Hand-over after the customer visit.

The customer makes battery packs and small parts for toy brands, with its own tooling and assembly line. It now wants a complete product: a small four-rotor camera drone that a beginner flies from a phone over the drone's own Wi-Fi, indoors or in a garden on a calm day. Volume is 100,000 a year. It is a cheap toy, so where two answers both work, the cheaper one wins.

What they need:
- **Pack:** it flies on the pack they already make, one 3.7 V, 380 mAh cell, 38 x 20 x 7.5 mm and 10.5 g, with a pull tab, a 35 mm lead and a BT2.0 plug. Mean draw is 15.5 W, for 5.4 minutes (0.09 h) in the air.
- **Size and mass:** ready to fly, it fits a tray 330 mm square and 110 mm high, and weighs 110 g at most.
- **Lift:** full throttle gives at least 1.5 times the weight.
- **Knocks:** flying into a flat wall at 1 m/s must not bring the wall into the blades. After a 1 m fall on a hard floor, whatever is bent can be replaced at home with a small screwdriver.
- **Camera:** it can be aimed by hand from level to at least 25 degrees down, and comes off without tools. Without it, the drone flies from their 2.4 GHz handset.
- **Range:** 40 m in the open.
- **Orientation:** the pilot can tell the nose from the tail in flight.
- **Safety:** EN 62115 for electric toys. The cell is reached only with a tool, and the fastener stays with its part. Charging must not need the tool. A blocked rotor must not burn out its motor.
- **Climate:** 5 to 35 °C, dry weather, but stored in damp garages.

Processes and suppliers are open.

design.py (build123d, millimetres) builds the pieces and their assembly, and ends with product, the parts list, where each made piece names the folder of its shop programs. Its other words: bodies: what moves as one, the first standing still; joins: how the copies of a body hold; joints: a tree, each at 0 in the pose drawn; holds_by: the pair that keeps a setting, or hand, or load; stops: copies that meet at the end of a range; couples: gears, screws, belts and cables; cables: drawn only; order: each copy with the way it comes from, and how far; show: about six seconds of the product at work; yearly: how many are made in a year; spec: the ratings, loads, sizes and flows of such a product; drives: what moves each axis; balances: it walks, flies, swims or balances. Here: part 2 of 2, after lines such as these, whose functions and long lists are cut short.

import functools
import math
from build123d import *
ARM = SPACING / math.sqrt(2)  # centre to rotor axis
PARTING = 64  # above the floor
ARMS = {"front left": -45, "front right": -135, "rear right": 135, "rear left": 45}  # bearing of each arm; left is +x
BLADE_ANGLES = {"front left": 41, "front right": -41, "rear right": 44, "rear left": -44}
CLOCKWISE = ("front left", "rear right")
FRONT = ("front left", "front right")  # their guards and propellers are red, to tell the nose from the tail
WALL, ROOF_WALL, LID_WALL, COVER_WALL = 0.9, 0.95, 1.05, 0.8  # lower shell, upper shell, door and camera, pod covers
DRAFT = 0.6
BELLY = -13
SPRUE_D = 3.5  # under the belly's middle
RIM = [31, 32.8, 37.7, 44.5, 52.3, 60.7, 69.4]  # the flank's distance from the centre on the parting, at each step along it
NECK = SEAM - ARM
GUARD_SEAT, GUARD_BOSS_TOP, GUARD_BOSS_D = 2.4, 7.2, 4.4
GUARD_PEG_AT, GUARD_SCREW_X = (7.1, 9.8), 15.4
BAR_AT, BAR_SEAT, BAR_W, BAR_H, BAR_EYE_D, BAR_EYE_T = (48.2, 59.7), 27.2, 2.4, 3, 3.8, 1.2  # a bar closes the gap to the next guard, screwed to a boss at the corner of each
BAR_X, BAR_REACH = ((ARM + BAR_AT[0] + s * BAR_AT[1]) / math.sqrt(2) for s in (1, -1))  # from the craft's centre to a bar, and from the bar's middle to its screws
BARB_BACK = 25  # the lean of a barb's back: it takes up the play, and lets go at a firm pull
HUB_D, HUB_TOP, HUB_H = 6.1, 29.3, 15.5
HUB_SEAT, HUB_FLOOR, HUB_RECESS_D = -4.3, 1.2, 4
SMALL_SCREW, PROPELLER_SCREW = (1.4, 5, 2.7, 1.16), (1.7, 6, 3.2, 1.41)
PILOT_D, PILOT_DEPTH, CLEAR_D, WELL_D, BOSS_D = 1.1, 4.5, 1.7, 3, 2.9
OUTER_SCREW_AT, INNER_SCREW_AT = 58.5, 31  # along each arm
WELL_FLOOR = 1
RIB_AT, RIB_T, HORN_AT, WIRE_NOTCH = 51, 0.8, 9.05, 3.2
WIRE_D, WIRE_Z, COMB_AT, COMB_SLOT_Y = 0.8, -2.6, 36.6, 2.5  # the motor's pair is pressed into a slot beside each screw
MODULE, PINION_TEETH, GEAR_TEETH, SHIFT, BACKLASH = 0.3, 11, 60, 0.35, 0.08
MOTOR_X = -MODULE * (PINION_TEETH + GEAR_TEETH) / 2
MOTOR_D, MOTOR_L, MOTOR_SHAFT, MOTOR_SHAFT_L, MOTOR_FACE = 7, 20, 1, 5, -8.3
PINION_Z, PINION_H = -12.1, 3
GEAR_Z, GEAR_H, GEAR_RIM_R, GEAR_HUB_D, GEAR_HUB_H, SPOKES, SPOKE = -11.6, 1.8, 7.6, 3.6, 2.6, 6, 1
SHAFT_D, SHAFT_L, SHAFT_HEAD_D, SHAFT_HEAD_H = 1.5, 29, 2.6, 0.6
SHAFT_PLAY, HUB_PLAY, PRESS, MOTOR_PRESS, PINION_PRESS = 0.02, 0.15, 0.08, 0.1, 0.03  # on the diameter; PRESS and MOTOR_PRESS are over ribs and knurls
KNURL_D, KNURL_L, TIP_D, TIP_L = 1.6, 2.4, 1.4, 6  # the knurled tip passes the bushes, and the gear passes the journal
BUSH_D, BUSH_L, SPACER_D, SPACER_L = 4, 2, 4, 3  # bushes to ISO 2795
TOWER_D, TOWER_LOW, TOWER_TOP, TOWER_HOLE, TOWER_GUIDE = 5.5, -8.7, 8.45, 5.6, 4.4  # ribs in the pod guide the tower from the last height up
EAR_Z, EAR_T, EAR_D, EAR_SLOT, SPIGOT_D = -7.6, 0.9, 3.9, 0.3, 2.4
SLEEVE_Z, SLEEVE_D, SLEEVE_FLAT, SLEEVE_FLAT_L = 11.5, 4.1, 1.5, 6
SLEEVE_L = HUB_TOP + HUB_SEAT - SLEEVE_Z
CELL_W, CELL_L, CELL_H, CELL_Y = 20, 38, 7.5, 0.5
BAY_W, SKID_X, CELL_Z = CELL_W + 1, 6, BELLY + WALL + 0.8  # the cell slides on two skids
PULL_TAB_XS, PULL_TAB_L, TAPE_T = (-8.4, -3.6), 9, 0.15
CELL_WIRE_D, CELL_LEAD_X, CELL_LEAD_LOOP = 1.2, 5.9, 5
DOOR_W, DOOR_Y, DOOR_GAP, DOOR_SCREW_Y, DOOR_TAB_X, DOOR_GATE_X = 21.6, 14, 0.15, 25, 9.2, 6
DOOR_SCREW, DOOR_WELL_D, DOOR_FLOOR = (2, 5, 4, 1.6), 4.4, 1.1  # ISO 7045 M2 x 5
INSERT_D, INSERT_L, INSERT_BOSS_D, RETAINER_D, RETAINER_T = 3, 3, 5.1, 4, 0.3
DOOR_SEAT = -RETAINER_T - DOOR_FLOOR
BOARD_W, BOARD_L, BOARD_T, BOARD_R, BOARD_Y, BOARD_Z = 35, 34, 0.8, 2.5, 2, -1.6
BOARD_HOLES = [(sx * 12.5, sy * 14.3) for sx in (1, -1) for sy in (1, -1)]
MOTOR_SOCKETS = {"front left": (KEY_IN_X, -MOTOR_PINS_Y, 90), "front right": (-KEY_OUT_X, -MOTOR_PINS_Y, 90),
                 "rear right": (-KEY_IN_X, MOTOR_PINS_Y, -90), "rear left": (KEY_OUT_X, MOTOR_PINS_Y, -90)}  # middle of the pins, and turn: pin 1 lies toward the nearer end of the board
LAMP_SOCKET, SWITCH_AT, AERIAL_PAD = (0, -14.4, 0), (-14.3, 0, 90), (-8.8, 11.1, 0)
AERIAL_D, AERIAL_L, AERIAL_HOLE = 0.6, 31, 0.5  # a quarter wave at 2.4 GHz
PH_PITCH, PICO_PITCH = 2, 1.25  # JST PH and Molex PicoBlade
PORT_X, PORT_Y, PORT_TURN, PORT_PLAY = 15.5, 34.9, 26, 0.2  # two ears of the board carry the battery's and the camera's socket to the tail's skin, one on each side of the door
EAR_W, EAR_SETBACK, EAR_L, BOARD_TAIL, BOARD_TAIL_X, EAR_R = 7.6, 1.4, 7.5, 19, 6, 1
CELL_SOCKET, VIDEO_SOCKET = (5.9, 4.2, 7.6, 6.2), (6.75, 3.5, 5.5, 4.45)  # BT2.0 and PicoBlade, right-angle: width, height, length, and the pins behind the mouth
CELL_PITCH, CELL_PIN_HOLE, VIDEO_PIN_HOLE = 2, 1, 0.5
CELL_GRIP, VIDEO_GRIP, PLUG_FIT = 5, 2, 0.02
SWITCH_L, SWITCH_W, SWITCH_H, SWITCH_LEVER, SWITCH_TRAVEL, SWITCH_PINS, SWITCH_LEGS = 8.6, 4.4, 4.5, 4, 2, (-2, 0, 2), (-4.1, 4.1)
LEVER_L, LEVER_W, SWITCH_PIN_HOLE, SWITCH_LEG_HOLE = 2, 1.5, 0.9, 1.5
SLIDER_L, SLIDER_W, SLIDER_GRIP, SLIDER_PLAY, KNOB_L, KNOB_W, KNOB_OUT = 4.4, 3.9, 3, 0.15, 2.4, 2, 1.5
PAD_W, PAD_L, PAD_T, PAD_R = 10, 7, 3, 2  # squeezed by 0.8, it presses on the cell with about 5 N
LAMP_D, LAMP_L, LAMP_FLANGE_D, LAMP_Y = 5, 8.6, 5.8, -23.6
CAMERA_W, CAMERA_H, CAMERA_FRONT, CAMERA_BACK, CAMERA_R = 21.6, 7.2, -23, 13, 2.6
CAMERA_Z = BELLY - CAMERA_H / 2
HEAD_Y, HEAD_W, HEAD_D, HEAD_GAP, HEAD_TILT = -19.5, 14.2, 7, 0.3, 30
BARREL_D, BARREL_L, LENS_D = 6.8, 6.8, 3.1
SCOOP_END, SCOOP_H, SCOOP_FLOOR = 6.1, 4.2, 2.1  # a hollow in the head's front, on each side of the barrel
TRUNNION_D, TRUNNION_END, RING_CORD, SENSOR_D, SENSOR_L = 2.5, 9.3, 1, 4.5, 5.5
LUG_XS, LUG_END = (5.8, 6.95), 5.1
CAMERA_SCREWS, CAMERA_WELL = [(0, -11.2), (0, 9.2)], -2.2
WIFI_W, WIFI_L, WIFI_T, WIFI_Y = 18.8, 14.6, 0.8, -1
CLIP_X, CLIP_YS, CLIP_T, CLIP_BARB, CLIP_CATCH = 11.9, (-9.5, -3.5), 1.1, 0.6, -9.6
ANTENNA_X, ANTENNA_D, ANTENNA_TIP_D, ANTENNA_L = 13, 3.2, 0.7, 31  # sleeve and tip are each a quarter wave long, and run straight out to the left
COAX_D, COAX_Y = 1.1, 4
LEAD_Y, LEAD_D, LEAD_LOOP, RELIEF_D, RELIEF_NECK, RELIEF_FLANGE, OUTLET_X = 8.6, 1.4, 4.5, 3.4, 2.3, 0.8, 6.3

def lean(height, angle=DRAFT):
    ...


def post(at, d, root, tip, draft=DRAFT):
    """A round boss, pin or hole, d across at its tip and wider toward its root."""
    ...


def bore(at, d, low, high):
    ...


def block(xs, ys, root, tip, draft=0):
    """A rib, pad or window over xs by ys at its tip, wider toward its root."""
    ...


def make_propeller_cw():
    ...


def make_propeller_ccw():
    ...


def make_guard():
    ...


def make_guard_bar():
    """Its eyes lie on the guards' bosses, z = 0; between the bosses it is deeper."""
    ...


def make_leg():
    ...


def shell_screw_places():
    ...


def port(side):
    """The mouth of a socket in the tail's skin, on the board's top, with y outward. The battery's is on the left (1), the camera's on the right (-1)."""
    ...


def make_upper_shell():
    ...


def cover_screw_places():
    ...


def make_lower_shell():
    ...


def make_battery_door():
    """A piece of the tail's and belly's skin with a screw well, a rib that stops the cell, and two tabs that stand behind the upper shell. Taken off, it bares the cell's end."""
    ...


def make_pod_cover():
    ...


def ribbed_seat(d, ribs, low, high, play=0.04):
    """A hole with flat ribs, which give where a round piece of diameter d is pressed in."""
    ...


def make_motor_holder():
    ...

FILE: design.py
def gear_outline(teeth, shift, first):
    """Involute teeth of 20 degrees; a tooth's middle lies at the angle first."""
    pitch, angle = MODULE * teeth / 2, math.radians(20)
    base, root, tip = pitch * math.cos(angle), pitch - MODULE * (1.25 - shift), pitch + MODULE * (1 + shift) - 0.02
    involute = lambda a: math.tan(a) - a
    half = (MODULE * (math.pi / 2 + 2 * shift * math.tan(angle)) - BACKLASH / 2) / (2 * pitch) + involute(angle)
    start = max(base, root)
    radii = [start + (tip - start) * f for f in (0, 0.2, 0.55, 1)]
    flank_ = [(r, math.degrees(half - involute(math.acos(base / r)))) for r in radii]
    polar = lambda r, a: Vector(r, 0).rotate(Axis.Z, a)
    edges = []
    for k in range(teeth):
        mid, step = first + k * 360 / teeth, 360 / teeth
        rising, falling = [polar(r, mid - a) for r, a in flank_], [polar(r, mid + a) for r, a in reversed(flank_)]
        edges += [Edge.make_spline(rising), Edge.make_three_point_arc(rising[-1], polar(tip, mid), falling[0]), Edge.make_spline(falling),
                  Edge.make_three_point_arc(falling[-1], polar(root - 0.01, mid + step / 2), polar(start, mid + step - flank_[0][1]))]
    return Face(Wire(edges))


def make_main_gear():
    with BuildPart() as gear:
        with BuildSketch():
            add(gear_outline(GEAR_TEETH, -SHIFT, 180 / GEAR_TEETH))
            Circle(GEAR_RIM_R, mode=Mode.SUBTRACT)
        extrude(amount=GEAR_H)
        with BuildSketch():
            with PolarLocations((GEAR_RIM_R + 1.5) / 2, SPOKES):
                Rectangle(GEAR_RIM_R - 0.7, SPOKE)
        extrude(amount=SPOKE + 0.2)
        Cylinder(GEAR_HUB_D / 2, GEAR_HUB_H, align=(Align.CENTER, Align.CENTER, Align.MIN))
        Hole((KNURL_D - PRESS) / 2)
        chamfer(gear.edges().filter_by(GeomType.CIRCLE).group_by(Axis.Z)[0].sort_by(SortBy.RADIUS)[0], 0.3)
    return gear.part


def make_pinion():
    with BuildPart() as pinion:
        extrude(gear_outline(PINION_TEETH, SHIFT, 0), amount=PINION_H, dir=(0, 0, 1))
        add([ribbed_seat(MOTOR_SHAFT, 4, 0, PINION_H, -PINION_PRESS), Solid.make_cone(MOTOR_SHAFT / 2 - 0.1, MOTOR_SHAFT / 2 + 0.2, 0.3, Plane((0, 0, PINION_H - 0.3)))], mode=Mode.SUBTRACT)
    return pinion.part


def make_rotor_shaft():
    """A headed pin, knurled under the head for the gear and on its thinner tip for the sleeve."""
    with BuildPart() as shaft:
        with BuildSketch(Plane.XZ):
            Polygon(*shaft_profile((SHAFT_D - SHAFT_PLAY) / 2), align=None)
        revolve(axis=Axis.Z)
    return shaft.part


def shaft_profile(r):
    head, knurl, tip, step = SHAFT_HEAD_D / 2, KNURL_D / 2, TIP_D / 2, SHAFT_L - TIP_L
    return [(0, -SHAFT_HEAD_H), (head - 0.2, -SHAFT_HEAD_H), (head, 0.2 - SHAFT_HEAD_H), (head, 0), (knurl + 0.15, 0), (knurl, 0.15), (knurl, KNURL_L), (r, KNURL_L + 0.2),
            (r, step - 0.2), (tip, step), (tip, SHAFT_L - 0.4), (tip - 0.25, SHAFT_L), (0, SHAFT_L)]


def sleeve_socket():
    """The round hole for the shaft's knurled tip, on which the sleeve stops."""
    depth, d = GEAR_Z + SHAFT_L - SLEEVE_Z, TIP_D - PRESS
    with BuildPart() as socket:
        add([bore((0, 0), d, -1, depth), Solid.make_cone(d / 2 + 0.3, d / 2, 0.3)])
    return socket.part


def make_shaft_sleeve():
    with BuildPart() as sleeve:
        Cone(SLEEVE_D / 2, SLEEVE_D / 2 - lean(SLEEVE_L), SLEEVE_L, align=(Align.CENTER, Align.CENTER, Align.MIN))
        chamfer(sleeve.edges().group_by(Axis.Z)[-1], 0.3)
        add(block((SLEEVE_FLAT, 3), (-3, 3), SLEEVE_L + 0.01, SLEEVE_L - SLEEVE_FLAT_L, DRAFT), mode=Mode.SUBTRACT)
        add([sleeve_socket(), post((0, 0), 1.27, SLEEVE_L + 1, SLEEVE_L - 5.5, 0.5)], mode=Mode.SUBTRACT)
    return sleeve.part


def ring(outside, inside, length, edge=0.15):
    with BuildPart() as part:
        Cylinder(outside / 2, length, align=(Align.CENTER, Align.CENTER, Align.MIN))
        Hole(inside / 2)
        chamfer(part.edges().filter_by(GeomType.CIRCLE), edge)
    return part.part


def make_bush():
    return ring(BUSH_D, SHAFT_D + 0.01, BUSH_L)


def make_spacer():
    return ring(SPACER_D, SHAFT_D + 0.2, SPACER_L)


def make_motor_can():
    """Front face on z = 0, with the shaft toward +z and two terminals at the rear."""
    with BuildPart() as can:
        Cylinder(MOTOR_D / 2, MOTOR_L, align=(Align.CENTER, Align.CENTER, Align.MAX))
        fillet(can.edges().group_by(Axis.Z)[-1], 0.4)
        Cylinder(1.25, 0.5, align=(Align.CENTER, Align.CENTER, Align.MIN))
        with Locations((0, 0, -MOTOR_L)):
            Cylinder(MOTOR_D / 2 - 0.5, 0.8, mode=Mode.SUBTRACT)
        with Locations((-1.4, 0.7, -MOTOR_L - 0.3), (-1.4, -0.7, -MOTOR_L - 0.3)):
            Cylinder(0.4, 1.4)
        with Locations((0, 0, 0.5)):
            Hole(MOTOR_SHAFT / 2 + 0.03, MOTOR_L - 1.5)
    return can.part


def make_motor_shaft():
    with BuildPart() as shaft:
        with Locations((0, 0, MOTOR_SHAFT_L)):
            Cylinder(MOTOR_SHAFT / 2, MOTOR_SHAFT_L + MOTOR_L - 3, align=(Align.CENTER, Align.CENTER, Align.MAX))
        chamfer(shaft.edges().group_by(Axis.Z)[-1], 0.1)
    return shaft.part


def tapping_screw(d, length, head_d, head_h):
    with BuildPart() as screw:
        with BuildSketch(Plane.XZ):
            Polygon((0, head_h), (0, -length), (0.15, -length), (d / 2, 0.8 * d - length), (d / 2, 0), (head_d / 2, 0), (head_d / 2, 0.58 * head_h), (0.35 * head_d, head_h), align=None)
        revolve(axis=Axis.Z)
        with Locations((0, 0, head_h)):
            Box(0.55 * head_d, 0.25 * d, 1.2 * head_h, mode=Mode.SUBTRACT)
            Box(0.25 * d, 0.55 * head_d, 1.2 * head_h, mode=Mode.SUBTRACT)
    return screw.part


def make_screw():
    return tapping_screw(*SMALL_SCREW)


def make_propeller_screw():
    return tapping_screw(*PROPELLER_SCREW)


def make_door_screw():
    d, length, head_d, head_h = DOOR_SCREW
    with BuildPart() as screw:
        Cylinder(d / 2, length, align=(Align.CENTER, Align.CENTER, Align.MAX))
        chamfer(screw.edges().group_by(Axis.Z)[0], 0.24)
        Cylinder(head_d / 2, head_h, align=(Align.CENTER, Align.CENTER, Align.MIN))
        fillet(screw.edges().group_by(Axis.Z)[-1], 0.8)
        with Locations((0, 0, head_h)):
            Box(0.55 * head_d, 0.25 * d, 1.2 * head_h, mode=Mode.SUBTRACT)
            Box(0.25 * d, 0.55 * head_d, 1.2 * head_h, mode=Mode.SUBTRACT)
    return screw.part


def make_door_insert():
    with BuildPart() as insert:
        Cylinder(INSERT_D / 2, INSERT_L, align=(Align.CENTER, Align.CENTER, Align.MAX))
        Hole(DOOR_SCREW[0] / 2)
    return insert.part


def make_retaining_washer():
    """Its teeth spring into the screw's thread, and keep the screw in the door"""
    with BuildPart() as washer:
        Cylinder(RETAINER_D / 2, RETAINER_T, align=(Align.CENTER, Align.CENTER, Align.MIN))
        Hole((DOOR_SCREW[0] - PRESS) / 2)
    return washer.part


# ---------------------------------------------------------------- electrics
def pin_row(ways, pitch):
    return [((k - (ways - 1) / 2) * pitch, 0) for k in range(ways)]


def on_board(place):
    x, y, turn = place
    return Location((x, y, 0), (0, 0, turn))


def port_pins(side):
    """The middle of a tail socket's pins on the board, and its turn."""
    at = (port(side) * Pos(0, -(CELL_SOCKET if side > 0 else VIDEO_SOCKET)[3])).position
    return at.X, at.Y - BOARD_Y, side * PORT_TURN


def board_corners():
    """The outline, anticlockwise: x, y and the corner's radius."""
    ear = [(port(1) * Pos(u * EAR_W / 2, -EAR_SETBACK - back)).position for u, back in ((1, EAR_L), (1, 0), (-1, 0))]
    left = [(BOARD_W / 2, -BOARD_L / 2, BOARD_R), (BOARD_W / 2, BOARD_TAIL + 3, EAR_R), *((p.X, p.Y - BOARD_Y, EAR_R) for p in ear), (ear[-1].X, BOARD_TAIL + 5, EAR_R), (BOARD_TAIL_X, BOARD_TAIL, EAR_R)]
    return left + [(-x, y, radius) for x, y, radius in reversed(left)]


def board_outline():
    corners = board_corners()
    with BuildSketch() as outline:
        Polygon(*((x, y) for x, y, _ in corners), align=None)
        for x, y, radius in corners:
            fillet(outline.vertices().sort_by_distance((x, y, 0))[0], radius)
    return outline.sketch


def make_flight_board():
    with BuildPart() as board:
        with BuildSketch():
            add(board_outline())
            with Locations(*BOARD_HOLES):
                Circle(CLEAR_D / 2, mode=Mode.SUBTRACT)
            rows = [(place, pin_row(2, PH_PITCH), 0.75) for place in MOTOR_SOCKETS.values()]
            rows += [(port_pins(1), pin_row(2, CELL_PITCH), CELL_PIN_HOLE), (port_pins(-1), pin_row(4, PICO_PITCH), VIDEO_PIN_HOLE), (LAMP_SOCKET, pin_row(2, PICO_PITCH), 0.5), (AERIAL_PAD, [(0, 0)], AERIAL_HOLE)]
            for place, pins, d in rows + [(SWITCH_AT, [(x, 0) for x in SWITCH_PINS], SWITCH_PIN_HOLE), (SWITCH_AT, [(x, 0) for x in SWITCH_LEGS], SWITCH_LEG_HOLE)]:
                with Locations(on_board(place)):
                    with Locations(*pins):
                        Circle(d / 2, mode=Mode.SUBTRACT)
        extrude(amount=BOARD_T)
    return board.part


def socket(ways, pitch, xs, ys, height, mouth, pin, tail):
    """A shrouded header on z = 0, with its pins through the board; mouth is the room for the plug and its key."""
    with BuildPart() as header:
        add(block(xs, ys, 0, height))
        add(mouth, mode=Mode.SUBTRACT)
        with Locations(*pin_row(ways, pitch)):
            Box(pin, pin, BOARD_T + tail, align=(Align.CENTER, Align.CENTER, Align.MAX))
    return header.part


def lying(size):
    """From a tail socket's place to its mouth's middle, with z into the socket."""
    return Location((0, 0, size[1] / 2), (90, 0, 0))


def angled_socket(ways, pitch, size, mouth, pin):
    """A right-angle header on z = 0, with its mouth on y = 0 and its pins through the board."""
    width, height, length, pins_at = size
    with BuildPart() as header:
        Box(width, length, height, align=(Align.CENTER, Align.MAX, Align.MIN))
        add([lying(size) * room for room in mouth], mode=Mode.SUBTRACT)
        with Locations(*((x, -pins_at) for x, _ in pin_row(ways, pitch))):
            Box(pin, pin, BOARD_T + 1.2, align=(Align.CENTER, Align.CENTER, Align.MAX))
    return header.part


def plug(mouth, grip):
    with BuildPart() as housing:
        add([*mouth, grip])
    return housing.part


def motor_mouth(more=0.0):
    return [block((-2.4 - more, 2.4 + more), (-2.2, 1.1), 1.5, 6), block((-0.5, 0.5), (1.1, 1.7), 2.5, 6)]


def cell_mouth(more=0.0):
    return [block((-2.4 - more, 2.4 + more), (-1.5, 1.5), 0, 5.2), block((-0.5, 0.5), (1.5, 2.1), 0, 4.2)]


def video_mouth(more=0.0):
    return [block((-2.8 - more, 2.8 + more), (-1.2, 1.2), 0, 3.2), block((-1.5, 1.5), (1.2, 1.75), 0, 2.4)]


def lamp_mouth(more=0.0):
    return [block((-1.6 - more, 1.6 + more), (-0.7, 1.6), 1.2, 4.2), block((-0.5, 0.5), (-1.15, -0.7), 2, 4.2)]


def make_motor_socket():
    return socket(2, PH_PITCH, (-2.95, 2.95), (-2.8, 1.7), 6, motor_mouth(), 0.5, 2.6)


def make_motor_plug():
    return plug(motor_mouth(PLUG_FIT), block((-2.9, 2.9), (-2.6, 1.5), 6, 7.6))


def make_cell_socket():
    return angled_socket(2, CELL_PITCH, CELL_SOCKET, cell_mouth(), 0.68)


def make_cell_plug():
    return plug(cell_mouth(PLUG_FIT), block((-2.9, 2.9), (-2, 2), -CELL_GRIP, 0))


def make_video_socket():
    return angled_socket(4, PICO_PITCH, VIDEO_SOCKET, video_mouth(), 0.32)


def make_video_plug():
    return plug(video_mouth(PLUG_FIT), block((-3.3, 3.3), (-1.55, 1.55), -VIDEO_GRIP, 0))


def make_lamp_socket():
    return socket(2, PICO_PITCH, (-2.125, 2.125), (-1.15, 2.05), 4.2, lamp_mouth(), 0.32, 0.4)  # over the cell the tails are cropped


def make_lamp_plug():
    return plug(lamp_mouth(PLUG_FIT), block((-2.1, 2.1), (-1, 1.9), 4.2, 5.4))


def make_switch_body():
    with BuildPart() as body:
        Box(SWITCH_L - 0.4, SWITCH_W - 0.4, SWITCH_H, align=(Align.CENTER, Align.CENTER, Align.MIN))
        with Locations((0, 0, SWITCH_H)):
            Box(SWITCH_L, SWITCH_W, SWITCH_H - 0.8, align=(Align.CENTER, Align.CENTER, Align.MAX))  # steel frame
            Box(LEVER_L + SWITCH_TRAVEL + 0.2, LEVER_W + 0.2, 2, mode=Mode.SUBTRACT)
        with Locations(*[(x, 0, -1.2) for x in SWITCH_PINS]):
            Box(0.6, 0.4, 4)
        with Locations(*[(x, 0, -1) for x in SWITCH_LEGS]):
            Box(0.3, 1.1, 4)
    return body.part


def make_switch_lever():
    with BuildPart() as lever:
        with Locations((-SWITCH_TRAVEL / 2, 0, SWITCH_H - 0.95)):
            Box(LEVER_L, LEVER_W, SWITCH_LEVER + 0.95, align=(Align.CENTER, Align.CENTER, Align.MIN))
    return lever.part


def make_switch_slider():
    """A cap on the lever's tip, z = 0, that rides inside the belly. The slot's ends stop its knob, and so take the finger's force."""
    belly = BOARD_Z - SWITCH_H - SWITCH_LEVER - BELLY
    length, width = LEVER_L + SLIDER_PLAY, LEVER_W + SLIDER_PLAY
    with BuildPart() as slider:
        add(block((-SLIDER_L / 2, SLIDER_L / 2), (-SLIDER_W / 2, SLIDER_W / 2), -SLIDER_GRIP, belly - WALL - SLIDER_PLAY, DRAFT))
        add(block((-KNOB_L / 2, KNOB_L / 2), (-KNOB_W / 2, KNOB_W / 2), 0, belly + KNOB_OUT, DRAFT))
        fillet(slider.edges().group_by(Axis.Z)[-1], 0.4)
        add(block((-length / 2, length / 2), (-width / 2, width / 2), -SLIDER_GRIP - 1, SLIDER_PLAY, DRAFT), mode=Mode.SUBTRACT)
        chamfer(slider.faces().sort_by(Axis.Z)[0].inner_wires()[0].edges(), 0.4)
    return slider.part


def make_cell():
    with BuildPart() as cell:
        Box(CELL_W, CELL_L, CELL_H, align=(Align.CENTER, Align.CENTER, Align.MIN))
        fillet(cell.edges(), 1.2)
        add(block(PULL_TAB_XS, (CELL_L / 2 - 2, CELL_L / 2 + PULL_TAB_L), CELL_H - TAPE_T, CELL_H))  # the wrapping tape ends in a pull tab
    return cell.part


def make_cell_pad():
    with BuildPart() as pad:
        with BuildSketch():
            RectangleRounded(PAD_W, PAD_L, PAD_R)
        extrude(amount=PAD_T)
    return pad.part


def make_lamp():
    with BuildPart() as lamp:
        Cylinder(LAMP_D / 2, LAMP_L, align=(Align.CENTER, Align.CENTER, Align.MIN))
        fillet(lamp.edges().group_by(Axis.Z)[-1], LAMP_D / 2 - 0.1)
        Cylinder(LAMP_FLANGE_D / 2, 1, align=(Align.CENTER, Align.CENTER, Align.MIN))
        with Locations((1.25, 0, -2), (-1.25, 0, -2)):
            Box(0.5, 0.5, 4)
    return lamp.part


# ---------------------------------------------------------------- camera
def case_body(side, depth=0.0):
    """The upper (1) or lower (-1) half of the case, depth under its skin, forked at the front for the lens head."""
    fork = (HEAD_W / 2 + HEAD_GAP + depth, HEAD_Y + HEAD_D / 2 + 2 * HEAD_GAP + depth)
    with BuildPart() as half:
        with BuildSketch():
            with Locations((0, (CAMERA_FRONT + CAMERA_BACK) / 2)):
                RectangleRounded(CAMERA_W - 2 * depth, CAMERA_BACK - CAMERA_FRONT - 2 * depth, CAMERA_R - depth)
        extrude(amount=CAMERA_H / 2 - depth)
        draft(half.faces().sort_by(Axis.Z)[1:-1], Plane.XY, 2)
        fillet(half.edges().group_by(Axis.Z)[-1], 1.7 - depth)
        add(block((-fork[0], fork[0]), (CAMERA_FRONT - 1, fork[1]), CAMERA_H, 0, 1), mode=Mode.SUBTRACT)
        if side < 0:
            mirror(about=Plane.XY, mode=Mode.REPLACE)
    return half.part


def case_openings():
    """On the seam: eyes for the trunnions, the friction ring's seat, windows for the head's lugs and ribbon, ways for the antenna and the lead, and an outlet for warm air."""
    wall, sill = HEAD_Y + HEAD_D / 2 + 2 * HEAD_GAP, CAMERA_H / 2 - LID_WALL
    windows = [block(xs, (wall - 0.5, wall + 1.6), -sill, sill) for xs in ((0.8, HEAD_W / 2 + 0.2), (0.3 - LUG_XS[0], -HEAD_W / 2 - 0.2))]
    return [Solid.make_cylinder(TRUNNION_D / 2 + 0.08, 2 * TRUNNION_END + 0.9, Plane((-TRUNNION_END - 0.45, HEAD_Y, 0), z_dir=(1, 0, 0))),
            Solid.make_cylinder(TRUNNION_D / 2 + 0.8 * RING_CORD, 1.3 * RING_CORD, Plane((-HEAD_W / 2, HEAD_Y, 0), z_dir=(-1, 0, 0))), *windows,
            Solid.make_cylinder(COAX_D / 2 - 0.01, 3, Plane((CAMERA_W / 2 - 2, COAX_Y, 0), z_dir=(1, 0, 0))),
            Solid.make_cylinder(RELIEF_NECK / 2 + 0.05, 3, Plane((2 - CAMERA_W / 2, LEAD_Y, 0), z_dir=(-1, 0, 0))), Solid.make_cylinder(1.5, 3, Plane((OUTLET_X, CAMERA_BACK - 2, 0), z_dir=(0, 1, 0)))]


def module_ribs(root, tip):
    return [block((s * (WIFI_W / 2 - 1.4), s * (CAMERA_W / 2 - 0.8)), (WIFI_Y + y - LID_WALL / 2, WIFI_Y + y + LID_WALL / 2), root, tip) for s in (1, -1) for y in (-6, 2.5)]


def cheeks(side):
    """The cheeks are solid round the trunnions."""
    return block((-CAMERA_W, CAMERA_W), (CAMERA_FRONT - 1, HEAD_Y + 2.4), side * CAMERA_H, 0, DRAFT)


def camera_clip():
    """A spring arm on a ledge. Its barb overlaps the catch by 0.5; the pair lets go at a pull of about 14 N, or 7 N on the lens."""
    catch, out = CLIP_CATCH - CAMERA_Z - lean(0.1, BARB_BACK), CLIP_X + CLIP_T
    crest, top = catch + lean(CLIP_BARB, BARB_BACK), catch + 2.1
    with BuildPart() as clip:
        with BuildSketch(Plane.XZ.offset(-CLIP_YS[1])):
            Polygon((CAMERA_W / 2 - 0.5, 0), (out - 0.1, 0), (out, catch), (out + CLIP_BARB, crest), (out + CLIP_BARB, crest + 0.3), (out - 0.15, top), (CLIP_X + 0.05, top),
                    (CLIP_X - 0.1, CLIP_T), (CAMERA_W / 2 - 0.5, CLIP_T), align=None)
        extrude(amount=CLIP_YS[1] - CLIP_YS[0])
    return clip.part


def make_camera_top():
    with BuildPart() as case:
        add(case_body(1))
        add(case_body(1, LID_WALL).cut(cheeks(1)), mode=Mode.SUBTRACT)
        add([*(post(at, BOSS_D, CAMERA_H / 2 - 0.5, CAMERA_WELL + WALL) for at in CAMERA_SCREWS), *module_ribs(CAMERA_H / 2 - 0.7, 0.05), camera_clip(), camera_clip().mirror(Plane.YZ)])
        add([*case_openings(), *(post(at, PILOT_D - 0.05, -2, CAMERA_H / 2 + 0.5, 0.5) for at in CAMERA_SCREWS)], mode=Mode.SUBTRACT)
        add(bore((0, 0), SPRUE_D + 1.5, 2, CAMERA_H), mode=Mode.SUBTRACT)  # clears the sprue's mark on the belly
    return case.part


def camera_wells():
    return [post(at, WELL_D, -CAMERA_H, CAMERA_WELL) for at in CAMERA_SCREWS]


def make_camera_bottom():
    with BuildPart() as case:
        add(case_body(-1))
        add(case_body(-1, LID_WALL).cut(cheeks(-1)), mode=Mode.SUBTRACT)
        add([*(post(at, WELL_D + 2, 0.5 - CAMERA_H / 2, CAMERA_WELL + WALL + 1) for at in CAMERA_SCREWS), *module_ribs(0.7 - CAMERA_H / 2, -WIFI_T)])
        add([*case_openings(), *camera_wells(), *(bore(at, CLEAR_D, -CAMERA_H, 0) for at in CAMERA_SCREWS), *(post(at, BOSS_D + 0.1, 0, CAMERA_WELL + WALL, 5) for at in CAMERA_SCREWS)], mode=Mode.SUBTRACT)
        with BuildSketch(Plane.XY.offset(-CAMERA_H / 2)):  # cooling slots
            with Locations((0, WIFI_Y)):
                with GridLocations(2.8, 1, 5, 1):
                    SlotOverall(11, 1.4, rotation=90)
        extrude(amount=LID_WALL + 0.1, mode=Mode.SUBTRACT)
    return case.part


def along_y(shape):
    """Turns a feature that is drawn along z so that it points forward."""
    return shape.rotate(Axis.X, 90)


def head_hollows():
    """Formed from behind: the sensor's seat, and a pocket on each side of it."""
    pockets = [block((s * (SENSOR_D / 2 + 1.25), s * (HEAD_W / 2 - 1.4)), (-1.5, 1.5), -HEAD_D, 0.8, DRAFT) for s in (1, -1)]
    return [along_y(h) for h in (post((0, 0), SENSOR_D + 0.16, -HEAD_D, BARREL_L - LID_WALL), *pockets)]


def make_lens_head():
    with BuildPart() as head:
        with BuildSketch():
            end, back = HEAD_W / 2, HEAD_W / 2 - lean(HEAD_D, 1)
            Polygon((end, 0), (back, HEAD_D), (-back, HEAD_D), (-end, 0), (-back, -HEAD_D), (back, -HEAD_D), align=None)
        extrude(amount=HEAD_D, both=True)
        Cylinder(HEAD_D / 2, 2 * HEAD_W, rotation=(0, 90, 0), mode=Mode.INTERSECT)
        Cylinder(TRUNNION_D / 2, 2 * TRUNNION_END, rotation=(0, 90, 0))
        ends = head.edges().group_by(Axis.X)
        chamfer(ends[0] + ends[-1], 0.3)
        add(along_y(block((-SCOOP_END, SCOOP_END), (-SCOOP_H / 2, SCOOP_H / 2), HEAD_D, SCOOP_FLOOR, 3)), mode=Mode.SUBTRACT)
        add(along_y(post((0, 0), BARREL_D - 0.1, 0, BARREL_L, 0.6)))
        fillet(head.edges().group_by(Axis.Y)[0], 0.5)
        sill, tilt = CAMERA_H / 2 - LID_WALL - 0.03, math.radians(HEAD_TILT)  # two lugs stop on the case's floor and roof
        add([block((s * LUG_XS[0], s * LUG_XS[1]), (1.5, LUG_END), -sill, (sill - LUG_END * math.sin(tilt)) / math.cos(tilt)) for s in (1, -1)])
        add([*head_hollows(), along_y(bore((0, 0), LENS_D + 0.1, 0, BARREL_L + 1))], mode=Mode.SUBTRACT)
    return head.part


def make_friction_ring():
    with BuildPart() as o_ring:
        Torus((TRUNNION_D + RING_CORD) / 2, RING_CORD / 2)
    return o_ring.part


def make_strain_relief():
    """Moulded on the camera's lead; the case's wall stands between its flanges."""
    neck = LID_WALL + 0.25
    with BuildPart() as relief:
        Cylinder(RELIEF_D / 2, neck + 2 * RELIEF_FLANGE)
        Cylinder(RELIEF_D / 2, neck, mode=Mode.SUBTRACT)
        Cylinder(RELIEF_NECK / 2, neck)
        Hole(LEAD_D / 2)
    return relief.part


def make_image_sensor():
    """Sensor and lens in one barrel; z = 0 is the shoulder behind the lens."""
    with BuildPart() as sensor:
        Cylinder(SENSOR_D / 2, SENSOR_L, align=(Align.CENTER, Align.CENTER, Align.MAX))
        Cylinder(LENS_D / 2, LID_WALL - 0.1, align=(Align.CENTER, Align.CENTER, Align.MIN))
        fillet(sensor.edges().group_by(Axis.Z)[-1], 0.4)
    return sensor.part


def make_wifi_module():
    with BuildPart() as module:
        Box(WIFI_W, WIFI_L, WIFI_T, align=(Align.CENTER, Align.CENTER, Align.MAX))
        with Locations((-0.5, 0, 0)):
            Box(12, 10, 1.6, align=(Align.CENTER, Align.CENTER, Align.MIN))  # shield
        with Locations((7, COAX_Y - WIFI_Y, 0)):
            Box(1.6, 2, 1, align=(Align.CENTER, Align.CENTER, Align.MIN))  # antenna terminal
        with Locations((8.9, COAX_Y - WIFI_Y, 0)):
            Box(2.2, COAX_D + 0.1, 3, mode=Mode.SUBTRACT)
    return module.part


def make_antenna():
    """The sleeve of a coaxial dipole, on its stiff lead."""
    start = 7.8
    with BuildPart() as antenna:
        add([Solid.make_cylinder(COAX_D / 2, ANTENNA_X + 1 - start, Plane((start, COAX_Y, 0), z_dir=(1, 0, 0))),
             Solid.make_cylinder(ANTENNA_D / 2, ANTENNA_L, Plane((ANTENNA_X, COAX_Y, 0), z_dir=(1, 0, 0)))])
        fillet(antenna.edges().group_by(Axis.X)[-1], 0.8)
    return antenna.part


def make_antenna_tip():
    with BuildPart() as tip:
        add(Solid.make_cylinder(ANTENNA_TIP_D / 2, ANTENNA_L, Plane((ANTENNA_X + ANTENNA_L, COAX_Y, 0), z_dir=(1, 0, 0))))
    return tip.part


# ---------------------------------------------------------------- where things stand
AIRFRAME = Pos(0, 0, PARTING)

PODS = {arm: AIRFRAME * Rot(0, 0, bearing) * Pos(ARM, 0, 0) for arm, bearing in ARMS.items()}
ROTORS = {arm: Pos(PODS[arm].position) * Rot(0, 0, BLADE_ANGLES[arm]) for arm in ARMS}
BARS = [AIRFRAME * Rot(0, 0, turn) * Pos(BAR_X, 0, BAR_SEAT) for turn in range(0, 360, 90)]
FLIP = Rot(180, 0, 0)
BOARD_UNDER = AIRFRAME * Pos(0, BOARD_Y, BOARD_Z)
BOARD_TOP = BOARD_UNDER * Pos(0, 0, BOARD_T)
SWITCH = BOARD_UNDER * on_board(SWITCH_AT) * FLIP
CELL_PLUG, VIDEO_PLUG = AIRFRAME * port(1) * lying(CELL_SOCKET), AIRFRAME * port(-1) * lying(VIDEO_SOCKET)
DOOR_AXIS = AIRFRAME * Pos(0, DOOR_SCREW_Y, 0)
CAMERA = AIRFRAME * Pos(0, 0, CAMERA_Z)
HEAD = CAMERA * Pos(0, HEAD_Y, 0)
FORWARD = Rot(90, 0, 0)

if __name__ == "__main__":
    guard, leg, cover, holder, bush, spacer = make_guard(), make_leg(), make_pod_cover(), make_motor_holder(), make_bush(), make_spacer()
    gear, pinion, shaft, sleeve, can, spindle = make_main_gear(), make_pinion(), make_rotor_shaft(), make_shaft_sleeve(), make_motor_can(), make_motor_shaft()
    clockwise, anticlockwise, screw, long_screw = make_propeller_cw(), make_propeller_ccw(), make_screw(), make_propeller_screw()
    motor_socket, motor_plug, bar = make_motor_socket(), make_motor_plug(), make_guard_bar()
    assembly = Compound(children=[
        AIRFRAME * make_lower_shell(),  # Lower shell-1
        AIRFRAME * make_upper_shell(),  # Upper shell-1
        AIRFRAME * make_battery_door(),  # Battery door-1
        *[place * cover for place in PODS.values()],  # Pod cover
        *[PODS[arm] * guard for arm in FRONT],  # Front guard
        *[PODS[arm] * guard for arm in ARMS if arm not in FRONT],  # Guard
        *[place * bar for place in BARS],  # Guard bar
        *[Rot(0, 0, bearing) * leg for bearing in ARMS.values()],  # Leg
        *[place * holder for place in PODS.values()],  # Motor holder
        *[place * Pos(0, 0, z) * bush for place in PODS.values() for z in (TOWER_LOW, TOWER_TOP - BUSH_L)],  # Bush
        *[place * Pos(MOTOR_X, 0, MOTOR_FACE) * FLIP * can for place in PODS.values()],  # Motor can
        *[place * Pos(MOTOR_X, 0, MOTOR_FACE) * FLIP * spindle for place in PODS.values()],  # Motor shaft
        *[place * Pos(MOTOR_X, 0, PINION_Z) * pinion for place in PODS.values()],  # Pinion
        *[place * Pos(0, 0, GEAR_Z) * gear for place in PODS.values()],  # Main gear
        *[place * Pos(0, 0, GEAR_Z) * shaft for place in ROTORS.values()],  # Rotor shaft
        *[place * Pos(0, 0, SLEEVE_Z - SPACER_L) * spacer for place in ROTORS.values()],  # Spacer
        *[place * Pos(0, 0, SLEEVE_Z) * sleeve for place in ROTORS.values()],  # Shaft sleeve
        ROTORS["front left"] * Pos(0, 0, HUB_TOP) * clockwise,  # Front propeller CW-1
        ROTORS["front right"] * Pos(0, 0, HUB_TOP) * anticlockwise,  # Front propeller CCW-1
        ROTORS["rear right"] * Pos(0, 0, HUB_TOP) * clockwise,  # Propeller CW-1
        ROTORS["rear left"] * Pos(0, 0, HUB_TOP) * anticlockwise,  # Propeller CCW-1
        *[place * Pos(0, 0, HUB_TOP + HUB_SEAT + HUB_FLOOR) * long_screw for place in ROTORS.values()],  # Propeller screw
        *[place * Pos(*at, EAR_Z - COVER_WALL) * FLIP * screw for place in PODS.values() for at in cover_screw_places()],  # Cover screw
        *[place * Pos(GUARD_SCREW_X, 0, GUARD_SEAT + WELL_FLOOR) * screw for place in PODS.values()],  # Guard screw
        *[place * Pos(0, s * BAR_REACH, BAR_EYE_T) * screw for place in BARS for s in (1, -1)],  # Bar screw
        *[AIRFRAME * Pos(*at, joint - WELL_FLOOR) * FLIP * screw for at, joint in shell_screw_places()],  # Shell screw
        DOOR_AXIS * Pos(0, 0, DOOR_SEAT) * FLIP * make_door_screw(),  # Door screw-1
        DOOR_AXIS * FLIP * make_retaining_washer(),  # Retaining washer-1
        DOOR_AXIS * FLIP * make_door_insert(),  # Door insert-1
        BOARD_UNDER * make_flight_board(),  # Flight board-1
        *[BOARD_TOP * Pos(*at) * screw for at in BOARD_HOLES],  # Board screw
        *[BOARD_TOP * on_board(place) * motor_socket for place in MOTOR_SOCKETS.values()],  # Motor socket
        *[BOARD_TOP * on_board(place) * motor_plug for place in MOTOR_SOCKETS.values()],  # Motor plug
        AIRFRAME * port(1) * make_cell_socket(),  # Battery socket-1
        CELL_PLUG * make_cell_plug(),  # Battery plug-1
        AIRFRAME * port(-1) * make_video_socket(),  # Video socket-1
        VIDEO_PLUG * make_video_plug(),  # Video plug-1
        BOARD_TOP * on_board(LAMP_SOCKET) * make_lamp_socket(),  # Lamp socket-1
        BOARD_TOP * on_board(LAMP_SOCKET) * make_lamp_plug(),  # Lamp plug-1
        SWITCH * make_switch_body(),  # Slide switch-1
        SWITCH * make_switch_lever(),  # Switch lever-1
        SWITCH * Pos(-SWITCH_TRAVEL / 2, 0, SWITCH_H + SWITCH_LEVER) * make_switch_slider(),  # Switch slider-1
        BOARD_UNDER * Pos(0, CELL_Y - BOARD_Y, 0) * FLIP * make_cell_pad(),  # Cell pad-1
        AIRFRAME * Pos(0, CELL_Y, CELL_Z) * make_cell(),  # Battery-1
        AIRFRAME * Pos(0, LAMP_Y, 0) * FORWARD * make_lamp(),  # Nose LED-1
        CAMERA * make_camera_top(),  # Camera top-1
        CAMERA * make_camera_bottom(),  # Camera bottom-1
        *[CAMERA * Pos(*at, CAMERA_WELL) * FLIP * screw for at in CAMERA_SCREWS],  # Camera screw
        HEAD * make_lens_head(),  # Lens head-1
        HEAD * Pos(-HEAD_W / 2 - 0.6 * RING_CORD, 0, 0) * Rot(0, 90, 0) * make_friction_ring(),  # Friction ring-1
        HEAD * Pos(0, LID_WALL - BARREL_L, 0) * FORWARD * make_image_sensor(),  # Image sensor-1
        CAMERA * Pos(0, WIFI_Y, 0) * make_wifi_module(),  # Wi-Fi module-1
        CAMERA * Pos((LID_WALL - CAMERA_W) / 2, LEAD_Y, 0) * Rot(0, 90, 0) * make_strain_relief(),  # Strain relief-1
        CAMERA * make_antenna(),  # Antenna-1
        CAMERA * make_antenna_tip(),  # Antenna tip-1
    ])


# ---------------------------------------------------------------- the product
def spot(place, x=0.0, y=0.0, z=0.0):
    return [round(v, 3) for v in (place * Pos(x, y, z)).position]


def cable(d, finish, points, first="frame"):
    """A cable through points; at each it heads from the point before to the one after."""
    ways = [(Vector(points[min(k + 1, len(points) - 1)]) - Vector(points[max(k - 1, 0)])).normalized() for k in range(len(points))]
    return {"d": d, "finish": finish, "through": [[first if k == 0 else "frame", p, [round(v, 3) for v in way]] for k, (p, way) in enumerate(zip(points, ways))]}


def motor_wire(arm, side, finish):
    """From the motor's rear down the back of its cap, through the notch, and through both combs of the arm to its plug."""
    x, y, _ = MOTOR_SOCKETS[arm]
    out = 1 if x * y < 0 else -1  # the side of the arm on which the plug stands
    along, v = AIRFRAME * Rot(0, 0, ARMS[arm]), side * WIRE_D / 2
    in_pod = [(-12.4, 12.3), (-13.4, 12.35), (-15.1, 11.6), (-15.8, 9.8), (-15.9, 5.5), (-17.2, 2), (-20, -0.6), (NECK - 0.5, -1.5)]
    slot = v + out * COMB_SLOT_Y
    in_arm = [*((at, v, WIRE_Z) for at in (OUTER_SCREW_AT + 4, OUTER_SCREW_AT, RIB_AT)), *((COMB_AT + more, slot, WIRE_Z) for more in (4, 1.5, -1.2)),
              (INNER_SCREW_AT, v + out * 4, -0.8), (27, v + out * 4.6, 3.5), (24, v + out * 4.6, 8.2)]
    top = BOARD_TOP * Pos(x, y - side * math.copysign(PH_PITCH / 2, x), 0)
    return cable(WIRE_D, finish, [*(spot(PODS[arm], r, side * 0.7, z) for r, z in in_pod), *(spot(along, *p) for p in in_arm),
                                  spot(top, 2 * math.copysign(1, x), math.copysign(1, y), 11), spot(top, z=9), spot(top, z=7.6)])


def cell_wire(side, finish):
    """The cell's lead, 35 long: aft beside the door's well, out by the notch, and in a loop to its plug."""
    x, r, back = CELL_LEAD_X - side * CELL_WIRE_D / 2, CELL_LEAD_LOOP + side * CELL_PITCH / 2, CELL_Y + CELL_L / 2
    inside = [spot(AIRFRAME, x, y, z) for y, z in ((back, -6), (back + 2, -5.8), (back + 6.5, -3.4), (RIM[0] - 1, -1.4), (RIM[0] + 1.2, -0.9))]
    loop = [spot(CELL_PLUG, r * math.cos(math.radians(a)) - CELL_LEAD_LOOP, -a / 150, -CELL_GRIP - r * math.sin(math.radians(a))) for a in range(150, -1, -30)]
    return cable(CELL_WIRE_D, finish, [*inside, *loop, spot(CELL_PLUG, side * CELL_PITCH / 2, 0, 0.3 - CELL_GRIP)])


def aerial():
    """The receiver's wire rises from its pad and runs forward under the roof."""
    x, y, rise, r = AERIAL_PAD[0], AERIAL_PAD[1], 8, 3
    run = AERIAL_L - rise - r * math.pi / 2
    bend = [(x, y - r + r * math.cos(k * math.pi / 6), rise + r * math.sin(k * math.pi / 6)) for k in range(4)]
    return cable(AERIAL_D, "white pvc", [spot(BOARD_TOP, *p) for p in ((x, y, 0), (x, y, rise / 2), *bend, (x, y - r - run / 2, rise + r), (x, y - r - run, rise + r))])


def lamp_wire(side, finish):
    y, top = BOARD_Y + LAMP_SOCKET[1], BOARD_Z + BOARD_T + 5.4
    return cable(0.6, finish, [spot(AIRFRAME, side * x, *p) for x, *p in ((1.25, LAMP_Y + 4, 0), (1.25, -18.4, 0.3), (1.1, -17, 2.6), (0.9, -16.6, 6.2), (0.7, -14.5, 8.3), (0.6, y, 6.2), (0.6, y, top))])


def camera_lead():
    """Out of the camera's side, aft between the door and the leg, and in a loop to its plug: it stays clear of the door and the cell's way."""
    inside = [spot(CAMERA, *p) for p in ((-4.2, WIFI_Y + WIFI_L / 2 - 0.5, 0.6), (-5.4, LEAD_Y - 0.9, 0.3), (-8, LEAD_Y, 0), (-CAMERA_W / 2, LEAD_Y, 0), (-12.3, LEAD_Y, 0), (-15.3, LEAD_Y + 1.3, 0), (-16.5, LEAD_Y + 4.5, 0))]
    aft = [spot(AIRFRAME, *p) for p in ((-16, 21, -15.6), (-16, 28, -13.2), (-16, 33, -9.8))]
    loop = [spot(VIDEO_PLUG, 0, LEAD_LOOP * (math.cos(math.radians(a)) - 1), -VIDEO_GRIP - LEAD_LOOP * math.sin(math.radians(a))) for a in range(180, -1, -30)]
    return cable(LEAD_D, "white pvc", [*inside, *aft, *loop, spot(VIDEO_PLUG, z=0.3 - VIDEO_GRIP)])


NUMBERS = dict(zip(ARMS, range(1, 5)))
PROPELLERS = {arm: ("Front propeller " if arm in FRONT else "Propeller ") + ("CW-1" if arm in CLOCKWISE else "CCW-1") for arm in ARMS}
UP, DOWN, AFT = [0, 0, 1], [0, 0, -1], [0, 1, 0]


def copies(name, count=4):
    return [f"{name}-{n}" for n in range(1, count + 1)]


def put(names, way=None, travel=None):
    return {"put": [names] if isinstance(names, str) else names} | ({"from": way, "travel": travel} if way else {})


def outward(side):
    return spot(Rot(0, 0, side * PORT_TURN), y=1)


def drive_steps(n):
    return [{"group": f"spindle {n}", "steps": [put(f"Rotor shaft-{n}"), put(f"Main gear-{n}", UP, 32)]},
            {"group": f"motor {n}", "steps": [put([f"Motor can-{n}", f"Motor shaft-{n}"]), put(f"Pinion-{n}", DOWN, 8)]},
            {"group": f"drive {n}", "steps": [put(f"Motor holder-{n}"), put(f"Bush-{2 * n - 1}", DOWN, 6), put(f"Bush-{2 * n}", UP, 6), put(f"@spindle {n}", DOWN, 32),
                                              put(f"Spacer-{n}", UP, 12), put(f"Shaft sleeve-{n}", UP, 10), put(f"@motor {n}", UP, 40)]},
            put(f"@drive {n}", DOWN, 40)]


def moulded(folder, material, finish="white plastic"):
    return {"folder": folder, "material": material, "finish": finish}


def connector(name, grams):
    return {"bought": name, "material": "PA6", "finish": "ivory plastic", "grams": grams}


def spin(turns):
    return {f"{arm} rotor": turns * (-360 if arm in CLOCKWISE else 360) for arm in ARMS}


BOARD_SOCKETS = [*copies("Motor socket"), "Lamp socket-1", "Battery socket-1", "Video socket-1"]
MOTOR = "coreless motor 7 x 20, shaft 1, 3.7 V, 48000 rpm"
SLIDE_SWITCH = "slide switch SPDT, 8.6 x 4.4, 2 mm travel, lever 4"
DIPOLE = "2.4 GHz sleeve antenna on coaxial lead"

product = {
    "name": "Wi-Fi camera quadcopter drone",
    "yearly": 100000,
    "balances": True,  # it flies
    "pieces": {
        "Lower shell": moulded("lower_shell", "ABS"),
        "Upper shell": moulded("upper_shell", "ABS"),
        "Battery door": moulded("battery_door", "ABS"),
        "Pod cover": moulded("pod_cover", "PP"),
        "Front guard": moulded("guard", "PP", "red"),
        "Guard": moulded("guard", "PP"),
        "Guard bar": moulded("guard_bar", "PP"),
        "Leg": moulded("leg", "PP"),
        "Front propeller CW": moulded("propeller_cw", "PP", "red"),
        "Front propeller CCW": moulded("propeller_ccw", "PP", "red"),
        "Propeller CW": moulded("propeller_cw", "PP"),
        "Propeller CCW": moulded("propeller_ccw", "PP"),
        "Motor holder": moulded("motor_holder", "acetal (POM)", "black plastic"),
        "Main gear": moulded("main_gear", "acetal (POM)"),
        "Pinion": moulded("pinion", "PA6"),
        "Shaft sleeve": moulded("shaft_sleeve", "acetal (POM)", "dark grey plastic"),
        "Camera top": moulded("camera_top", "ABS"),
        "Camera bottom": moulded("camera_bottom", "ABS"),
        "Lens head": moulded("lens_head", "ABS"),
        "Switch slider": moulded("switch_slider", "acetal (POM)"),
        "Rotor shaft": {"folder": "rotor_shaft", "material": "stainless steel 304", "finish": "steel"},
        "Flight board": {"folder": "flight_board", "material": "FR4", "finish": "red"},
        "Cell pad": {"folder": "cell_pad", "material": "foam", "finish": "black foam"},
        "Bush": {"bought": "sintered bronze bush 1.5 x 4 x 2, oiled", "material": "sintered bronze", "finish": "bronze", "grams": 0.14},
        "Spacer": {"bought": "round spacer 3 long, bore 1.7, outside 4, nylon", "material": "PA6", "finish": "white plastic", "grams": 0.035},
        "Motor can": {"bought": MOTOR, "material": "steel, nickel plated", "finish": "nickel", "grams": 3.31},
        "Motor shaft": {"bought": MOTOR, "material": "stainless steel", "finish": "steel", "grams": 0.18},
        **{f"{name} screw": {"bought": "TAPPING 1.4x5", "finish": "zinc steel"} for name in ("Cover", "Guard", "Bar", "Shell", "Board", "Camera")},
        "Door screw": {"bought": "ISO7045 M2x5", "finish": "zinc steel"},
        "Door insert": {"bought": "INSERT M2x3", "finish": "brass"},
        "Retaining washer": {"bought": "toothed retaining washer for a captive M2 screw, 4 x 0.3", "material": "stainless spring steel 301", "finish": "steel", "grams": 0.02},
        "Propeller screw": {"bought": "TAPPING 1.7x6", "finish": "zinc steel"},
        "Motor socket": connector("JST PH header B2B-PH-K, 2 pins, upright", 0.13),
        "Motor plug": connector("JST PH plug PHR-2", 0.08),
        "Battery socket": connector("BT2.0 battery socket, right-angle, for a board, keyed, 2 pins at 2 mm, 9 A", 0.25),
        "Battery plug": connector("BT2.0 battery plug, 9 A, on the cell's leads", 0.2),
        "Video socket": connector("Molex PicoBlade header 53048, 4 pins, right-angle", 0.1),
        "Video plug": connector("Molex PicoBlade plug 51021, 4 pins", 0.05),
        "Lamp socket": connector("Molex PicoBlade header 53047, 2 pins, upright", 0.05),
        "Lamp plug": connector("Molex PicoBlade plug 51021, 2 pins", 0.03),
        "Slide switch": {"bought": SLIDE_SWITCH, "material": "zinc steel", "finish": "zinc steel", "grams": 0.37},
        "Switch lever": {"bought": SLIDE_SWITCH, "material": "pom", "finish": "black plastic", "grams": 0.04},
        "Battery": {"bought": "lithium polymer pouch cell 752035, 3.7 V, 0.38 Ah, 25 C, with protection board, thermistor, 35 mm lead and pull tab", "material": "lithium pouch cell", "finish": "silver", "grams": 10.5},
        "Nose LED": {"bought": "LED 5", "finish": "clear", "grams": 0.25},
        "Friction ring": {"bought": "ORING 2.5x1", "material": "rubber NBR", "finish": "black rubber"},
        "Image sensor": {"bought": "VGA camera module with lens, 4.5 mm barrel, on a ribbon", "material": "PC", "finish": "black plastic", "grams": 0.2},
        "Wi-Fi module": {"bought": "Wi-Fi video module 2.4 GHz, 3.7 V, 0.7 W, serial port", "material": "FR4", "finish": "green", "grams": 1.1},
        "Strain relief": {"bought": "strain relief moulded on a four-core lead of 1.4 mm", "material": "PVC", "finish": "white plastic", "grams": 0.02},
        "Antenna": {"bought": DIPOLE, "material": "brass in heat-shrink", "finish": "black plastic", "grams": 0.5},
        "Antenna tip": {"bought": DIPOLE, "material": "copper in PTFE", "finish": "white plastic", "grams": 0.03},
    },
    "bodies": {
        "frame": ["Lower shell-1"],
        **{f"{arm} rotor": [f"Rotor shaft-{n}", f"Main gear-{n}", f"Spacer-{n}", f"Shaft sleeve-{n}", PROPELLERS[arm], f"Propeller screw-{n}"] for arm, n in NUMBERS.items()},
        **{f"{arm} motor": [f"Motor shaft-{n}", f"Pinion-{n}"] for arm, n in NUMBERS.items()},
        "lens head": ["Lens head-1", "Image sensor-1", "Friction ring-1"],
        "switch lever": ["Switch lever-1", "Switch slider-1"],
    },
    "joins": [
        *([f"{a}-{n}", f"{b}-{n}", "press"] for n in NUMBERS.values() for a, b in (("Main gear", "Rotor shaft"), ("Shaft sleeve", "Rotor shaft"), ("Pinion", "Motor shaft"), ("Motor can", "Motor holder"))),
        *([f"Bush-{k}", f"Motor holder-{(k + 1) // 2}", "press"] for k in range(1, 9)),
        *([name, "Lower shell-1", "snap"] for name in copies("Leg")),
        *([name, "Flight board-1", "solder"] for name in (*BOARD_SOCKETS, "Slide switch-1")),
        *([name, name.replace("plug", "socket"), "press"] for name in (*copies("Motor plug"), "Battery plug-1", "Video plug-1", "Lamp plug-1")),  # sprung contacts and a friction latch
        ["Door insert-1", "Upper shell-1", "press"],  # set in hot
        ["Retaining washer-1", "Door screw-1", "press"],
        ["Cell pad-1", "Flight board-1", "glue"],  # self-adhesive
        ["Image sensor-1", "Lens head-1", "glue"],
        ["Antenna-1", "Wi-Fi module-1", "solder"],
        ["Camera top-1", "Lower shell-1", "snap"],
    ],
    "joints": [
        *({"name": f"{arm} rotor", "type": "hinge", "on": "frame", "moves": f"{arm} rotor", "at": spot(PODS[arm]), "axis": UP} for arm in ARMS),
        *({"name": f"{arm} motor", "type": "hinge", "on": "frame", "moves": f"{arm} motor", "at": spot(PODS[arm], MOTOR_X), "axis": UP} for arm in ARMS),
        {"name": "camera tilt", "type": "hinge", "on": "frame", "moves": "lens head", "at": spot(HEAD), "axis": [1, 0, 0], "range": [0, HEAD_TILT], "holds_by": ["Friction ring-1", "Camera bottom-1"]},
        {"name": "power switch", "type": "slide", "on": "frame", "moves": "switch lever", "at": spot(SWITCH, z=SWITCH_H), "axis": AFT, "range": [0, SWITCH_TRAVEL]},
    ],
    "stops": [{"joint": "camera tilt", "at": 0, "between": ["Lens head-1", "Camera bottom-1"]}, {"joint": "camera tilt", "at": HEAD_TILT, "between": ["Lens head-1", "Camera top-1"]}],
    "couples": [{"follows": f"{arm} motor", "drive": f"{arm} rotor", "ratio": -GEAR_TEETH / PINION_TEETH, "between": [f"Pinion-{n}", f"Main gear-{n}"]} for arm, n in NUMBERS.items()],
    # 0.74 mN m for each ampere, through 5.45 to 1 at 90%: rated at 1.1 A, peak at 1.6 A and 6,600 rpm. Hovering asks 3.1 mN m at 5,000 rpm.
    "drives": [{"joint": f"{arm} rotor", "by": [f"Motor can-{n}", f"Motor shaft-{n}"], "rated": 0.004, "peak": 0.0058, "speed": 39600} for arm, n in NUMBERS.items()],
    # Rails: PACK, the cell behind its protection board, 3.7 V, 4.2 A mean and 6.6 A peak, by its lead to J1. VBAT, the same behind the 8 A fuse F1 and
    # the shunt R21. VSYS, behind the main MOSFET Q5, whose gate the slide switch SW1 pulls down: it cuts the drives. +2V8, regulator U3, 45 mA, for the
    # controller U1, the gyro and accelerometer U2, the 2.4 GHz receiver U4 with its wire aerial, and the shunt's amplifier U5.
    # Motors: VSYS and the low-side MOSFETs Q1 to Q4, by a pair along each arm to J2 to J5, 1.6 A each. A blocked one would take 5.4 A: U1 ramps each
    # start, and stops all four when the shunt shows 1.5 A more than their duties ask for 0.1 s, which warms the winding by 13 K.
    # Camera: VSYS through the filter L1, 0.2 A, and a serial pair, by its four-core lead to J6; the image sensor by a ribbon to the Wi-Fi module.
    # Commands come from a handset by U4, or from a phone by the camera; with neither for a second, U1 runs the motors down.
    # Nose LED: VSYS and Q6, 7 mA, by its pair to J7: the red lead from the anode to pin 1, the black one from the cathode to pin 2.
    # J2 to J5 have one pin-out: VSYS on pin 1, for the red or white lead, and the MOSFET on pin 2, for the blue or black one.
    # The motors are ordered as two of each hand, with leads that reach the board. The cell is unplugged from outside, and charged by a USB lead.
    "cables": [
        *(motor_wire(arm, side, f"{colour} pvc") for arm in ARMS for side, colour in zip((1, -1), ("red", "blue") if arm in CLOCKWISE else ("black", "white"))),
        cell_wire(-1, "red pvc"), cell_wire(1, "black pvc"), lamp_wire(-1, "red pvc"), lamp_wire(1, "black pvc"), camera_lead(), aerial(),
        cable(0.3, "amber plastic", [spot(CAMERA, *p) for p in ((0.8, HEAD_Y - 0.4, 0), (1.3, HEAD_Y + 2.5, 0), (1.9, -14.8, 0), (3.2, -11.5, 0.4), (3.5, WIFI_Y - WIFI_L / 2 + 1, 0.2))], first="lens head"),  # the ribbon, by its thickness
        cable(0.3, "copper", [spot(CAMERA, x, COAX_Y, z) for x, z in ((9.4, 0), (7.9, 0.1), (6.3, 0.3))]),  # the antenna's core
    ],
    "order": [
        put("Lower shell-1"),
        *(step for n in NUMBERS.values() for step in drive_steps(n)),  # each motor's plug goes ahead through the neck, and its pair is drawn after and pressed into the combs
        put(copies("Pod cover"), DOWN, 12),
        put(copies("Cover screw", 8), DOWN, 12),
        {"group": "board", "steps": [put("Flight board-1"), put(BOARD_SOCKETS, UP, 6), put(["Slide switch-1", "Switch lever-1"], DOWN, 6), put("Cell pad-1", DOWN, 6)]},
        put("Switch slider-1", UP, 20),
        put("@board", UP, 35),
        put(copies("Board screw"), UP, 15),
        put("Nose LED-1", UP, 12),
        put([*copies("Motor plug"), "Lamp plug-1"], UP, 12),
        {"group": "top", "steps": [put("Upper shell-1"), put("Door insert-1", DOWN, 6)]},
        put("@top", UP, 35),
        put(copies("Shell screw", 12), DOWN, 20),
        put([*copies("Front guard", 2), *copies("Guard", 2)], UP, 30),
        put(copies("Guard screw"), UP, 12),
        put(copies("Guard bar"), UP, 30),
        put(copies("Bar screw", 8), UP, 12),
        put(list(PROPELLERS.values()), UP, 20),
        put(copies("Propeller screw"), UP, 10),
        put(copies("Leg"), DOWN, 15),
        {"group": "head", "steps": [put("Lens head-1"), put("Image sensor-1", AFT, 14), put("Friction ring-1", [-1, 0, 0], 5)]},
        {"group": "camera", "steps": [put("Camera bottom-1"), put("@head", UP, 10), put(["Wi-Fi module-1", "Strain relief-1"], UP, 8), put(["Antenna-1", "Antenna tip-1"], UP, 10),
                                      put("Camera top-1", UP, 10), put(copies("Camera screw", 2), DOWN, 8)]},
        put("@camera", DOWN, 15),
        put("Video plug-1", outward(-1), 6),
        put("Battery-1", AFT, 56),
        {"group": "door", "steps": [put("Battery door-1"), put("Door screw-1", DOWN, 20), put("Retaining washer-1", UP, 6)]},
        put("@door", DOWN, 20),
        put("Battery plug-1", outward(1), 8),
    ],
    "show": [
        {"move": {"power switch": SWITCH_TRAVEL}, "seconds": 0.5},
        {"light": True, "seconds": 0.4},
        {"move": {"camera tilt": 20}, "seconds": 0.7},
        {"move": spin(1), "seconds": 1.2},
        {"move": spin(9), "seconds": 3, "steady": True},
        {"move": {"camera tilt": 0}, "seconds": 0.6},
    ],
    "spec": {"grams": 90, "size": [297, 297, 97], "volts": 3.7, "watts": 15.5, "run_hours": 0.09},
}
